We need a keyless drill chuck for our hand brace. The people who buy the brace are joiners, allotment holders and schools, and they lose chuck keys. It should take the round shanks of an ordinary drill set, 1 to 8 mm, and open by itself when it's undone. Going from wide open to shut should take no more than ten turns. A firm twist by hand is about 5 N m, and after that an 8 mm shank should hold against 3 N m while the user leans on the brace with 300 N. Shanks turn up oily as often as clean. I'd like a drill to run true within 0.35 mm, measured 50 mm in front of the nose.

Keep it under 35 mm across, 85 mm long at any setting, and 300 g. It has to fit our present spindle, which is 12 mm in diameter and 20 mm long from its shoulder. That has a 3 mm cross hole 5.5 mm from the shoulder, for an ISO 8752 spring pin 18 mm long. These braces live in damp sheds full of sawdust, so people should be able to open the chuck by hand and clean it without small parts dropping on the floor.

Plan on 20,000 a year. We have the usual hand-tool shop: presses, lathes, mills, drills, grinders and an assembly bench. Around us there are forges, foundries, plastic and metal moulders, heat treaters, platers, spring winders and fastener stockists.

---

**What has to close on the shank**

The hard requirement is 3 N m on an 8 mm shank from only 5 N m at the hand, with oil about. At a 4 mm radius, 3 N m is 750 N of friction. The 300 N feed acts at right angles to it, so the grip must hold √(750² + 300²) = 810 N. I take friction as 0.25 where hard edges bite a clean shank and 0.15 on a hard, oily one. Greased faces inside the chuck get 0.1.

A split collet closes by about a millimetre, so a 1 to 8 mm range would need a box of them, and those get lost like keys. Jaws in slanting bores, driven by a threaded ring, cover the range but need three angled bores and teeth cut on every jaw. I choose three wedge jaws inside a screwed shell. The shell has an internal cone. Turning it draws the cone back over the jaws, whose heels stand on a fixed level, so they move straight inward.

**Cone angle and thread**

From shut to wide open each jaw moves 3.85 mm. At 10 degrees a side the shell would travel 3.85 / tan 10° = 21.8 mm. On a 1.5 mm pitch that is over 14 turns, and it makes the open chuck at least 11 mm longer. At 30 degrees the grip on an oily shank falls to about 2.2 N m. At 20 degrees the travel is 10.6 mm, or 7 turns, and the sums below give 3.3 N m.

The thread is M24 x 1.5. Its lead angle is 1.2 degrees against a friction angle of over 6, so the setting stays put. It is right-handed, so drilling torque screws the chuck tighter.

**Should the jaws turn with the shell?**

The simple layout keys the jaws to the body, and the cone then rubs round their backs. With the cone bearing at about 9.4 mm radius, that rubbing takes 0.1 × 9.4 / sin 20° = 2.7 N mm per newton of thrust, against 1.6 for the thread. Nearly two thirds of the hand's torque is lost, and an oily shank slips at 1.8 N m.

So I let the jaws turn with the shell. They slide in a slotted pusher, which turns in a cup in the body on a flat pivot 6 mm across. The pivot's mean friction radius is only 2 mm. The thrust is 5,000 / (11.5 × (0.021 + 0.115) + 0.1 × 2) = 2,800 N. Each jaw carries a third, about 940 N, and presses the shank with 940 / tan 25.7° − 94 = 1,860 N. Three jaws hold 3 × 1,860 × 0.25 × 4 mm = 5.6 N m on a clean shank and 3.3 N m on an oily one.

**Nesting the pieces inside 35 mm**

The jaw's back is 7.4 mm from the axis when shut, which leaves room for spring seats. Add the 3.85 mm of travel and the shell's bore is 22.5 mm. The thread behind it is 24 mm, with a 24.4 mm relief. A 28.2 mm waist leaves 1.9 mm of wall over the relief, and 2,800 N on that ring of 157 mm² is 18 N/mm². The two knurled bands are 30 mm across. Going to 35 mm would add about 100 g and break the mass limit.

The body's 22.47 mm pilot runs in the shell's bore over 23 mm when shut and 13 mm when open. It has to pass through the shell's thread at assembly, so the thread's crests must be bored to at least 22.5 mm. The 6H limits, 22.38 to 22.68 mm, allow that.

The body's stub is 18.5 mm across, so the 18 mm pin ends below its surface and the shell slides over it. The pin is driven with the chuck open, when the shell is clear of the hole.

**The jaws, and keeping them in**

Each jaw is 27 mm long, with a 4.9 mm tang in a 5 mm slot. A small vee along its inner edge leaves two ridges. These bite shanks above about 1.7 mm, and thinner ones lie on the vee's flanks. Plain ridges run along the shank, so they bite against turning but little against the feed; near the tip, 16 notches 0.2 mm deep and 0.5 mm apart part them into points. Just inside the mouth the jaw widens to a third of a cone, which gives metal for two spring seats.

Three springs sit between neighbouring jaws. They are 3.2 mm across, of 0.35 mm wire with 11 active coils, and 14 mm long when free. Fitted length runs from 12.4 mm open to 5.7 mm shut. At 0.59 N/mm they push with 1 N open and 5 N shut, and they stay 0.8 mm from solid.

For cleaning, the shell unscrews completely. The springs then push a toe on each jaw 0.6 mm into a groove in the cup. Ears on the heels lie under the lips of the pusher's T-slots, so the jaws stay upright and hold the pusher in. Pinched shut, the ears stand inside the 8.5 mm shank hole and the jaws lift out.

**Making 20,000 sets**

Body and shell are C45, turned from bar and finished in satin chrome. The body's thread and pilot are cut in one holding, and so are the shell's thread, bore and cone, so that they share an axis. The shell's knurl is rolled. Its cone is induction hardened and ground, since the jaws press on it along narrow lines, while the thread stays soft.

The pusher is 16MnCr5, turned, milled in two levels for the T-slots, then case hardened. It has 0.1 mm of play in the cup and at the jaws, so it needs no grinding.

The jaw's wings, ears and toe would take many milling cuts, and we need 60,000 a year. I have it metal injection moulded in 42CrMo4 with one flat parting and a slide for the vee and its notches. The spring seats slant to the parting, so they are drilled before hardening. Pusher and jaws are phosphated and oiled. A spring winder coils the springs from music wire with closed ends.

**Putting it together**

The body stands upright with its cup greased, and the pusher drops in and has its slots greased. Jaws and springs are linked into a ring, pinched shut, set into the slots and let go, so the toes spring into the groove. Then the cone, pilot and thread are greased and the shell is screwed on. The ridges are wiped dry.

**Check against the brief**

- Shanks 1 to 8 mm: met, 0.9 to 8.2 mm.
- Ten turns: met, 7 turns, with 4.4 threads still engaged when open.
- 3 N m with 300 N of feed: met by these sums on a clean shank while the inside is greased, with 3 × 1,860 × 0.25 × 2,500 / 2,800 = 1,250 N against 810 N. Missed by the sum on an oily one, and to be tested: 840 N of friction against 810 N leaves almost no margin, and the feed can take up to 300 N of the thrust off the cone, which leaves 840 × 2,500 / 2,800 = 750 N. Missed on an oily shank once the grease has worn off: friction of 0.15 inside leaves about 2 N m, or 500 N. The thrust is then 5,000 / (11.5 × (0.021 + 0.173) + 0.15 × 2) = 1,980 N, and the feed can take up to 300 N of it off the cone, which leaves about 420 N of friction. A clean shank then misses too, with 420 × 0.25 / 0.15 = 700 N. That is why the ridges are notched into points, to bite against turning as well as feed. The points must reach 0.15 × 810 / 420 = 0.29 on an oily shank, which only a test can prove, and until then this stays missed; they will mark the shanks.
- Run-out of 0.35 mm: missed by the sum at the loosest fit, and to be tested. The largest pilot clearance, 0.074 mm over 14 mm with an 8 mm shank, lets the shell lean by 0.44 mm at the measuring point, which reads as 0.88 mm of run-out. At that clearance it can pass only if the thread's flanks centre the shell under load. Bore and pilot must be ground true to their threads, to a clearance below 0.074 × 0.35 / 0.88 = 0.029 mm, less what the jaws and the socket's play on the spindle add, which has still to be worked out; sawdust will bind them sooner, so undoing the shell by hand is to be tested with sawdust in it.
- 35 mm across: met, 30 mm.
- 85 mm long: met, 71.5 mm shut and 75.5 mm open.
- 300 g: met, about 270 g.
- Opens by itself: met on the spring sums, as even wide open about 2 × 1 N × sin 60° = 1.7 N pushes out a jaw that weighs under 0.15 N; sawdust in the slots is to be tested.
- Cleaning by hand without loose parts: missed if a cloth squeezes each jaw in by 0.6 mm, since the toes then let jaws, springs and pusher out. A snap ring round the pusher's floor, below the slots, must hold it in the cup in place of the toes and their groove, and the ears must stay under the lips even when shut. The jaws then have to slide into the slots from the rim, before the pusher goes into the cup. Still to be worked out are the ring's groove in a cup wall only 1.7 mm thick, and how the springs go in between jaws that enter from the rim.
- Spindle and pin: met on the sizes given, with a 12 H8 socket 21.5 mm deep for the 20 mm spindle and a 3 mm cross hole 5.5 mm from the rear face; the spindle's tolerance must be asked of the buyer.
- Damp sheds: the finishes are to be tested. The springs have none and must be wound from stainless wire, with their force worked out again.

Two trade-offs remain, and the buyer has yet to say whether they may stand. The shell has no stop at the open end, so a user who keeps turning for about five turns past wide open takes it off. And when a jammed drill is backed out, the chuck unscrews at about 3.6 N m, less than the 5 N m that tightened it.

Open points, not yet in the model that follows; all hold up its release, and so does the test of the notched ridges on an oily shank:

- closer pilot fit
- captive pusher and jaws
- stainless springs

design.py (build123d, millimetres) builds the pieces and their assembly, and ends with product, the parts list, where each made piece names the folder of its shop programs. Its other words: bodies: what moves as one, the first standing still; joints: a tree, each at 0 in the pose drawn; stops: copies that meet at the end of a range; followers: pushed along until they touch; springs: their two ends; order: each copy with the way it comes from, and how far; show: about six seconds of the product at work; stands: false if it is held, hung or bolted down; mounted: what a wall, door or bench holds; comes_out: pulls right out; part_of: the larger machine; yearly: how many are made in a year; spec: the ratings, loads, sizes and flows of such a product; tolerances: datums, sizes and fits that matter, by piece.

FILE: design.py
"""Keyless three-jaw chuck for a hand brace, 1 to 8 mm."""
from math import radians, sin, tan

from build123d import *


EDGE = 0.3
CARBIDE_POINT, HSS_POINT = 140, 118

# Shell
SHELL_D, SHELL_L, REAR_CHAMFER = 30, 59.5, 1.2
WAIST_D, WAIST_FROM, WAIST_TO, WAIST_FLANK, WAIST_BLEND = 28.2, 15.4, 35.4, 1.2, 2
NOSE_D, NOSE_L = 18, 9.8
KNURL_TEETH, KNURL_ANGLE, KNURL_DEPTH = 75, 30, 0.35  # rolled diamond knurl
MOUTH_D, CONE_ANGLE = 13, 20  # the cone behind the mouth has the slope of the jaws' backs
BORE_D, PILOT_PLAY = 22.5, 0.03  # H8/f7 (ISO 286) on the body's pilot, over 23 mm shut and 13 open
THREAD_D, PITCH = 24, 1.5  # M24 x 1.5 6H/6g (ISO 965), locks itself; 8 turns engaged shut and 4 open
CREST_D, THREAD_PLAY = 23.85, 0.1  # 6g: the body's crests, and the play between the flanks
NUT_L, NUT_RELIEF_D, NUT_RELIEF_L = 18, 24.4, 3

# Body
STUB_D, STUB_OUT, STUB_CHAMFER = 18.5, 6, 1
PIN_D, PIN_AT, PIN_SINK_D = 3, 5.5, 3.6  # for the brace's spring pin, ISO 8752 3 x 18
SOCKET_D, SOCKET_L, REAMER_ROOM = 12, 20, 1.5  # 12 H8 (ISO 286) for the brace's spindle
THREAD_FROM, THREAD_TO = 10, 24
NECK_D, NECK_L = 21.8, 3.5  # thread relief
CUP_D, CUP_L, CUP_PLAY = 19, 12, 0.1  # the pusher turns in it
GROOVE_D, GROOVE_W = 20.4, 2.5  # takes the toes of the open jaws, so that nothing drops out with the shell off

# Pusher: it turns with the jaws and the shell, so the cone does not rub round the jaws,
# and the drill's torque goes through the thread and screws the chuck tighter
PIVOT_D, PIVOT_H, FLOOR_T, PUSHER_TIP_D = 6, 1, 4, 16.5
SLOT_W, SLOT_L, SLOT_PLAY, TEE_W, TEE_H = 5, 14, 0.1, 8, 2  # T-slots that guide the jaws
SHANK_HOLE_D = 8.5

# Jaws
JAWS = 3
JAW_OUT, JAW_T, JAW_EDGE = 6, 3.2, 0.35
AJAR = 0.2  # how far each jaw stands from shut
JAW_L, JAW_R, TAIL_L, TOE, TOE_H = 27, 7.4, 8, 0.6, 1.5
EAR_R, EAR_H = 4, TEE_H - 0.2  # ears pass the shank's hole shut, and bear in the T only with the shell off
RIDGE_R = 0.5  # a vee along each jaw leaves two ridges that bite the shank; they grip from 0.9 across
NOTCHES, NOTCH_PITCH, NOTCH_R = 16, 0.5, 0.45  # notches 0.2 deep part the ridges into points, against the feed too
WING_FROM, WING_TO, WING_DRAFT, WING_ROOT = 14.6, 20.2, 5, 0.5  # wings that hold the springs
SEAT_D, SEAT_SINK_D, SEAT_DEPTH, SEAT_R = 3.4, 3.8, 2.8, 4.2

# Springs
SPRING_D, WIRE, COILS, SPRING_FREE = 3.2, 0.35, 11, 14


def point_length(d, angle=CARBIDE_POINT):
    """Length of a drill's point."""
    return d / 2 / tan(radians(angle / 2))


SLOPE = tan(radians(CONE_ANGLE))
SECTOR = 360 / JAWS
KNURL_ROOT_R = SHELL_D / 2 - KNURL_DEPTH
KNURL_RISE = 2 * KNURL_ROOT_R * tan(radians(180 / KNURL_TEETH)) / tan(radians(KNURL_ANGLE))  # a diamond's length
KNURL_ROWS = int((SHELL_L - NOSE_L) / KNURL_RISE) + 2
NOSE_SLOPE = (SHELL_D - NOSE_D) / 2 / NOSE_L
CONE_FROM = SHELL_L - (BORE_D - MOUTH_D) / 2 / SLOPE
LEAD_IN = (THREAD_D - NECK_D) / 2
HEEL_AT = SHELL_L + JAW_OUT - JAW_L
PIVOT_AT = HEEL_AT - FLOOR_T - PIVOT_H
PILOT_D, BODY_L = BORE_D - PILOT_PLAY, STUB_OUT + PIVOT_AT + CUP_L
GROOVE_AT = STUB_OUT + HEEL_AT - (GROOVE_W - TOE_H) / 2
PUSHER_D, PUSHER_L = CUP_D - CUP_PLAY, PIVOT_H + FLOOR_T + SLOT_L
TAPER_FROM = PUSHER_L - (PUSHER_D - PUSHER_TIP_D) / 2 / SLOPE
JAW_TIP_R = MOUTH_D / 2 - JAW_OUT * SLOPE - AJAR
JAW_CONE_FROM = JAW_L - (JAW_R - JAW_TIP_R) / SLOPE
TANG_T, TAIL_R = SLOT_W - SLOT_PLAY, JAW_R - (BORE_D - CUP_D) / 2
JAW_TRAVEL = BORE_D / 2 - JAW_R - AJAR  # until its back meets the bore and its tail the cup, at a grip of 8.2
SEAT_AT = (WING_FROM + WING_TO) / 2
SPRING_SUNK = SEAT_DEPTH + point_length(SEAT_D - SPRING_D, HSS_POINT)
SPRING_L = 2 * (SPRING_SUNK + AJAR * sin(radians(SECTOR / 2)))
UPRIGHT = (Align.CENTER, Align.CENTER, Align.MIN)

# Half sections as (radius, z), from the rear
SHELL_OUTSIDE = [
    (SHELL_D / 2 - REAR_CHAMFER, 0), (SHELL_D / 2, REAR_CHAMFER),
    (SHELL_D / 2, WAIST_FROM), (WAIST_D / 2, WAIST_FROM + WAIST_FLANK),
    (WAIST_D / 2, WAIST_TO - WAIST_FLANK), (SHELL_D / 2, WAIST_TO),
    (SHELL_D / 2, SHELL_L - NOSE_L), (NOSE_D / 2 + EDGE * NOSE_SLOPE, SHELL_L - EDGE), (NOSE_D / 2 - EDGE, SHELL_L)]
SHELL_INSIDE = [
    (THREAD_D / 2 + EDGE, 0), (THREAD_D / 2, EDGE),
    (THREAD_D / 2, NUT_L), (NUT_RELIEF_D / 2, NUT_L),
    (NUT_RELIEF_D / 2, NUT_L + NUT_RELIEF_L), (BORE_D / 2, NUT_L + NUT_RELIEF_L),
    (BORE_D / 2, CONE_FROM), (MOUTH_D / 2 + EDGE * SLOPE, SHELL_L - EDGE),
    (MOUTH_D / 2 + EDGE * SLOPE + EDGE, SHELL_L)]
BODY_OUTSIDE = [
    (STUB_D / 2 - STUB_CHAMFER, 0), (STUB_D / 2, STUB_CHAMFER),
    (STUB_D / 2, THREAD_FROM), (NECK_D / 2, THREAD_FROM),
    (THREAD_D / 2, THREAD_FROM + LEAD_IN), (THREAD_D / 2, THREAD_TO - LEAD_IN),
    (NECK_D / 2, THREAD_TO), (NECK_D / 2, THREAD_TO + NECK_L - LEAD_IN),
    (PILOT_D / 2, THREAD_TO + NECK_L), (PILOT_D / 2, BODY_L - LEAD_IN), (PILOT_D / 2 - LEAD_IN * SLOPE, BODY_L)]


def make_shell():
    with BuildPart() as stave:
        # A stave of the wall, one knurl tooth wide
        with BuildSketch(Plane.XZ.rotated((0, 0, -180 / KNURL_TEETH))) as wall:
            Polygon(*SHELL_OUTSIDE, *reversed(SHELL_INSIDE), align=None)
            fillet([v for v in wall.vertices() if abs(v.X - WAIST_D / 2) < 0.01], WAIST_BLEND)
        revolve(axis=Axis.Z, revolution_arc=360 / KNURL_TEETH)
        # Right- and left-hand grooves of 90 degrees, which cut only the two raised bands
        for hand in 1, -1:
            with BuildSketch(*[Pos(Z=row * KNURL_RISE) * Rot(X=hand * KNURL_ANGLE) for row in range(KNURL_ROWS)]):
                with Locations((SHELL_D / 2, 0)):
                    RegularPolygon(KNURL_DEPTH, 4)
            extrude(amount=KNURL_RISE, both=True, mode=Mode.SUBTRACT)
    first, *others = [place * stave.part for place in PolarLocations(0, KNURL_TEETH)]
    return first.fuse(*others, glue=True)


def make_body():
    socket_end = SOCKET_L + REAMER_ROOM
    with BuildPart() as body:
        # Stub, thread and pilot, with the cup and the socket
        with BuildSketch(Plane.XZ):
            Polygon(*BODY_OUTSIDE,
                    (CUP_D / 2 + EDGE, BODY_L), (CUP_D / 2, BODY_L - EDGE), (CUP_D / 2, BODY_L - CUP_L),
                    (0, BODY_L - CUP_L), (0, socket_end + point_length(SOCKET_D)),
                    (SOCKET_D / 2, socket_end), (SOCKET_D / 2, EDGE), (SOCKET_D / 2 + EDGE, 0), align=None)
        revolve(axis=Axis.Z)
        # Groove for the toes
        with Locations((0, 0, GROOVE_AT)):
            Cylinder(GROOVE_D / 2, GROOVE_W, align=UPRIGHT, mode=Mode.SUBTRACT)
        # Cross hole for the mounting pin, right through
        with Locations(Pos(-STUB_D / 2, 0, PIN_AT) * Rot(Y=-90)):
            CounterSinkHole(PIN_D / 2, PIN_SINK_D / 2, counter_sink_angle=90)
    return body.part


def make_pusher():
    floor = PUSHER_L - SLOT_L
    with BuildPart() as pusher:
        # Flat pivot, journal and taper, with the shank's hole
        with BuildSketch(Plane.XZ):
            Polygon((0, 0), (PIVOT_D / 2, 0), (PUSHER_D / 2, PIVOT_H), (PUSHER_D / 2, TAPER_FROM),
                    (PUSHER_TIP_D / 2, PUSHER_L), (SHANK_HOLE_D / 2, PUSHER_L), (SHANK_HOLE_D / 2, floor), (0, floor), align=None)
        revolve(axis=Axis.Z)
        # Radial T-slots that guide the jaws; their floor carries the heels
        with Locations((0, 0, floor)), PolarLocations(CUP_D / 2, JAWS):
            Box(CUP_D, SLOT_W, SLOT_L, align=UPRIGHT, mode=Mode.SUBTRACT)
            Box(CUP_D, TEE_W, TEE_H, align=UPRIGHT, mode=Mode.SUBTRACT)
    return pusher.part


def seat(side):
    """The mouth of the spring seat in the jaw's left (1) or right (-1) bevel; z points out of the jaw."""
    return Rot(Z=side * SECTOR / 2) * Pos(SEAT_R, 0, SEAT_AT) * Rot(X=-side * 90)


def make_jaw(drilled=True):
    """Heel on z = 0, bevels meeting on the z axis."""
    bevel = Plane.XZ.rotated((0, 0, -SECTOR / 2))
    with BuildPart() as jaw:
        # A third of the cone, with a tail and toe that go down into the body's cup
        with BuildSketch(bevel):
            Polygon((0, 0), (TAIL_R + TOE, 0), (TAIL_R + TOE, TOE_H), (TAIL_R, TOE_H), (TAIL_R, TAIL_L),
                    (JAW_R, TAIL_L + JAW_R - TAIL_R), (JAW_R, JAW_CONE_FROM), (JAW_TIP_R, JAW_L), (0, JAW_L), align=None)
        revolve(axis=Axis.Z, revolution_arc=SECTOR)
        # Flat blade, two wings, and the tang that slides in the pusher
        with BuildSketch(Plane.YZ) as outline:
            Rectangle(JAW_T, 3 * JAW_L)
            Rectangle(TANG_T, 2 * SEAT_AT)
            with Locations((JAW_T / 2, SEAT_AT)):
                Trapezoid(WING_TO - WING_FROM, JAW_R, 90 - WING_DRAFT, rotation=-90, align=(Align.CENTER, Align.MIN))
            fillet([v for v in outline.vertices() if 0 < v.X < SLOT_W and SLOT_L < v.Y < JAW_L], WING_ROOT)
            mirror(about=Plane.YZ)
        extrude(amount=JAW_R, mode=Mode.INTERSECT)
        # Ears
        with BuildSketch(bevel):
            Rectangle(EAR_R, EAR_H, align=Align.MIN)
        revolve(axis=Axis.Z, revolution_arc=SECTOR)
        # Rounded tip
        tip = jaw.faces().sort_by(Axis.Z)[-1]
        corners = jaw.edges().filter_by_position(Axis.Z, WING_TO + 1, JAW_L - 1).group_by(Axis.X)[-1]
        fillet(tip.edges() + corners, JAW_EDGE)
        # Gripping vee
        with BuildSketch():
            RegularPolygon(RIDGE_R, 2 * JAWS)
        extrude(amount=JAW_L, mode=Mode.SUBTRACT)
        # Notches of 90 degrees across the ridges, behind the rounded tip
        with BuildSketch(Plane.XZ):
            with Locations(*[(0, JAW_L - 1 - n * NOTCH_PITCH) for n in range(NOTCHES)]):
                RegularPolygon(NOTCH_R, 4)
        extrude(amount=JAW_T, both=True, mode=Mode.SUBTRACT)
        # Spring seats
        if drilled:
            with Locations(seat(1), seat(-1)):
                CounterSinkHole(SEAT_D / 2, SEAT_SINK_D / 2, SEAT_DEPTH, counter_sink_angle=90)
                with Locations(Pos(Z=-SEAT_DEPTH) * Rot(X=180)):
                    Cone(SEAT_D / 2, 0, point_length(SEAT_D, HSS_POINT), align=UPRIGHT, mode=Mode.SUBTRACT)
    return jaw.part


def make_spring():
    """The room that the coil takes as fitted."""
    with BuildPart() as spring:
        with BuildSketch():
            Circle(SPRING_D / 2)
            Circle(SPRING_D / 2 - WIRE, mode=Mode.SUBTRACT)
        extrude(amount=SPRING_L)
    return spring.part


LYING = Pos(0, 0, SHELL_D / 2) * Rot(Y=90)
JAW_PLACES = {n: LYING * Rot(Z=(n - 1) * SECTOR) * Pos(AJAR, 0, HEEL_AT) for n in range(1, JAWS + 1)}
SPRING_PLACES = {n: place * seat(1) * Pos(Z=-SPRING_SUNK) for n, place in JAW_PLACES.items()}

# The shell's angle when the jaws meet, when they are wide open, and when it has come off the body
SHUT, OPEN, OFF = (travel / PITCH * 360 for travel in (-AJAR / SLOPE, JAW_TRAVEL / SLOPE, SHELL_L))

if __name__ == "__main__":
    jaw, spring = make_jaw(), make_spring()
    assembly = Compound(children=[
        LYING * Pos(Z=-STUB_OUT) * make_body(),  # Body-1
        LYING * make_shell(),  # Shell-1
        LYING * Pos(Z=PIVOT_AT) * make_pusher(),  # Pusher-1
        *[place * jaw for place in JAW_PLACES.values()],  # Jaw
        *[place * spring for place in SPRING_PLACES.values()],  # Spring
    ])

product = {
    "name": "Keyless drill chuck",
    "yearly": 20000,
    "part_of": "hand brace",
    "stands": False,
    "mounted": ["Body-1"],  # by the brace's spindle and cross pin
    "pieces": {
        "Body": {"folder": "body", "material": "steel C45", "finish": "satin chrome", "threads": [
            {"male": True, "d": THREAD_D, "pitch": PITCH, "from": [0, 0, THREAD_FROM], "to": [0, 0, THREAD_TO]}]},
        "Shell": {"folder": "shell", "material": "steel C45", "finish": "satin chrome", "threads": [
            {"male": False, "d": THREAD_D, "pitch": PITCH, "from": [0, 0, 0], "to": [0, 0, NUT_L]}]},
        "Pusher": {"folder": "pusher", "material": "case-hardening steel 16MnCr5", "finish": "phosphated steel"},
        "Jaw": {"folder": "jaw", "material": "alloy steel 42CrMo4", "finish": "phosphated steel"},
        "Spring": {"folder": "spring", "material": "spring steel", "finish": "steel"}},
    "bodies": {"body": ["Body-1"], "shell": ["Shell-1"], "pusher": ["Pusher-1"],
               **{f"jaw {n}": [f"Jaw-{n}"] for n in JAW_PLACES}},
    "joints": [
        {"name": "shell", "type": "screw", "on": "body", "moves": "shell", "at": LYING.position, "axis": [1, 0, 0],
         "pitch": PITCH, "range": [SHUT, OFF], "comes_out": True},
        # The jaws' friction in the cone carries the pusher round with the shell
        {"name": "pusher", "type": "hinge", "on": "body", "moves": "pusher", "at": (LYING * Pos(Z=PIVOT_AT)).position,
         "axis": [1, 0, 0]},
        *[{"name": f"jaw {n}", "type": "slide", "on": "pusher", "moves": f"jaw {n}", "at": place.position,
           "axis": place.x_axis.direction, "range": [-AJAR, JAW_TRAVEL]} for n, place in JAW_PLACES.items()]],
    "followers": [{"joint": f"jaw {n}", "between": [f"Jaw-{n}", "Shell-1"], "toward": 1} for n in JAW_PLACES],
    "stops": [{"joint": "shell", "at": SHUT, "between": ["Shell-1", "Jaw-1"]}],
    "springs": [{"copy": f"Spring-{n}", "from": [f"jaw {n}", place.position],
                 "to": [f"jaw {n % JAWS + 1}", (place * Pos(Z=SPRING_L)).position]} for n, place in SPRING_PLACES.items()],
    # Pivot, slots, cone, pilot and thread are greased, and the ridges wiped dry
    "order": [
        {"put": ["Body-1"]},
        {"put": ["Pusher-1"], "from": [1, 0, 0], "travel": 15},
        # Jaws and springs are linked into a ring at the springs' free length, squeezed shut, and set down into the slots;
        # let go, they spring open and hook their toes into the groove
        {"group": "jaws", "steps": [
            {"put": ["Jaw-1"]},
            {"put": ["Spring-1"], "from": SPRING_PLACES[1].z_axis.direction, "travel": 15},
            {"put": ["Jaw-2"], "from": SPRING_PLACES[1].z_axis.direction, "travel": 15},
            {"put": ["Spring-2"], "from": SPRING_PLACES[2].z_axis.direction, "travel": 15},
            {"put": ["Spring-3"], "from": -SPRING_PLACES[3].z_axis.direction, "travel": 15},
            {"put": ["Jaw-3"], "from": JAW_PLACES[3].x_axis.direction, "travel": 15}]},
        {"put": ["@jaws"], "from": [1, 0, 0], "travel": 15},
        {"put": ["Shell-1"], "from": [1, 0, 0], "travel": 70}],
    "show": [{"move": {"shell": angle, "pusher": angle}, "seconds": 3} for angle in (OPEN, SHUT)],
    "tolerances": {
        "Shell": {"general": "ISO 2768-mK", "features": [{"at": [BORE_D / 2, 0, WAIST_TO], "size": "H8"}]},
        "Body": {"general": "ISO 2768-mK", "features": [
            {"at": [SOCKET_D / 2, 0, SOCKET_L / 2], "size": "H8"},
            {"at": [PILOT_D / 2, 0, BODY_L - CUP_L], "size": "js7"},  # 22.459 to 22.480, which is 22.5 f7
            {"at": [CUP_D / 2, 0, BODY_L - CUP_L / 4], "size": "H8"}]},
        "Pusher": {"general": "ISO 2768-fH", "features": [
            {"at": [PUSHER_D / 2, 0, FLOOR_T], "size": "js9"},
            *[{"at": [SHANK_HOLE_D / 2, side * SLOT_W / 2, TAPER_FROM], "place": 0.015} for side in (1, -1)]]},
        # All jaws come from one cavity, and a chuck takes its three from one furnace lot
        "Jaw": {"general": "ISO 2768-fH", "features": [
            {"at": [EAR_R, side * TANG_T / 2, TAIL_L], "place": 0.025} for side in (1, -1)]}},
    "spec": {
        "size": [STUB_OUT + SHELL_L + JAW_OUT, SHELL_D, SHELL_D],
        "grams": 270,
        "work": [{"drive": "shell", "by": "hand", "out": "jaw 1", "travel": 3.5, "newtons": 1000}],
        "loads": [
            {"joint": "shell", "newton_metres": 5},  # a hand on the knurl
            # A feed of 300 N, and 3 N m on an 8 mm shank
            *[{"on": f"Jaw-{n}", "newtons": 100, "way": [-1, 0, 0]} for n in JAW_PLACES],
            *[{"on": f"Jaw-{n}", "newtons": 250, "way": -place.y_axis.direction,
               "at": (place * Pos(RIDGE_R, 0, JAW_CONE_FROM)).position} for n, place in JAW_PLACES.items()]]},
}
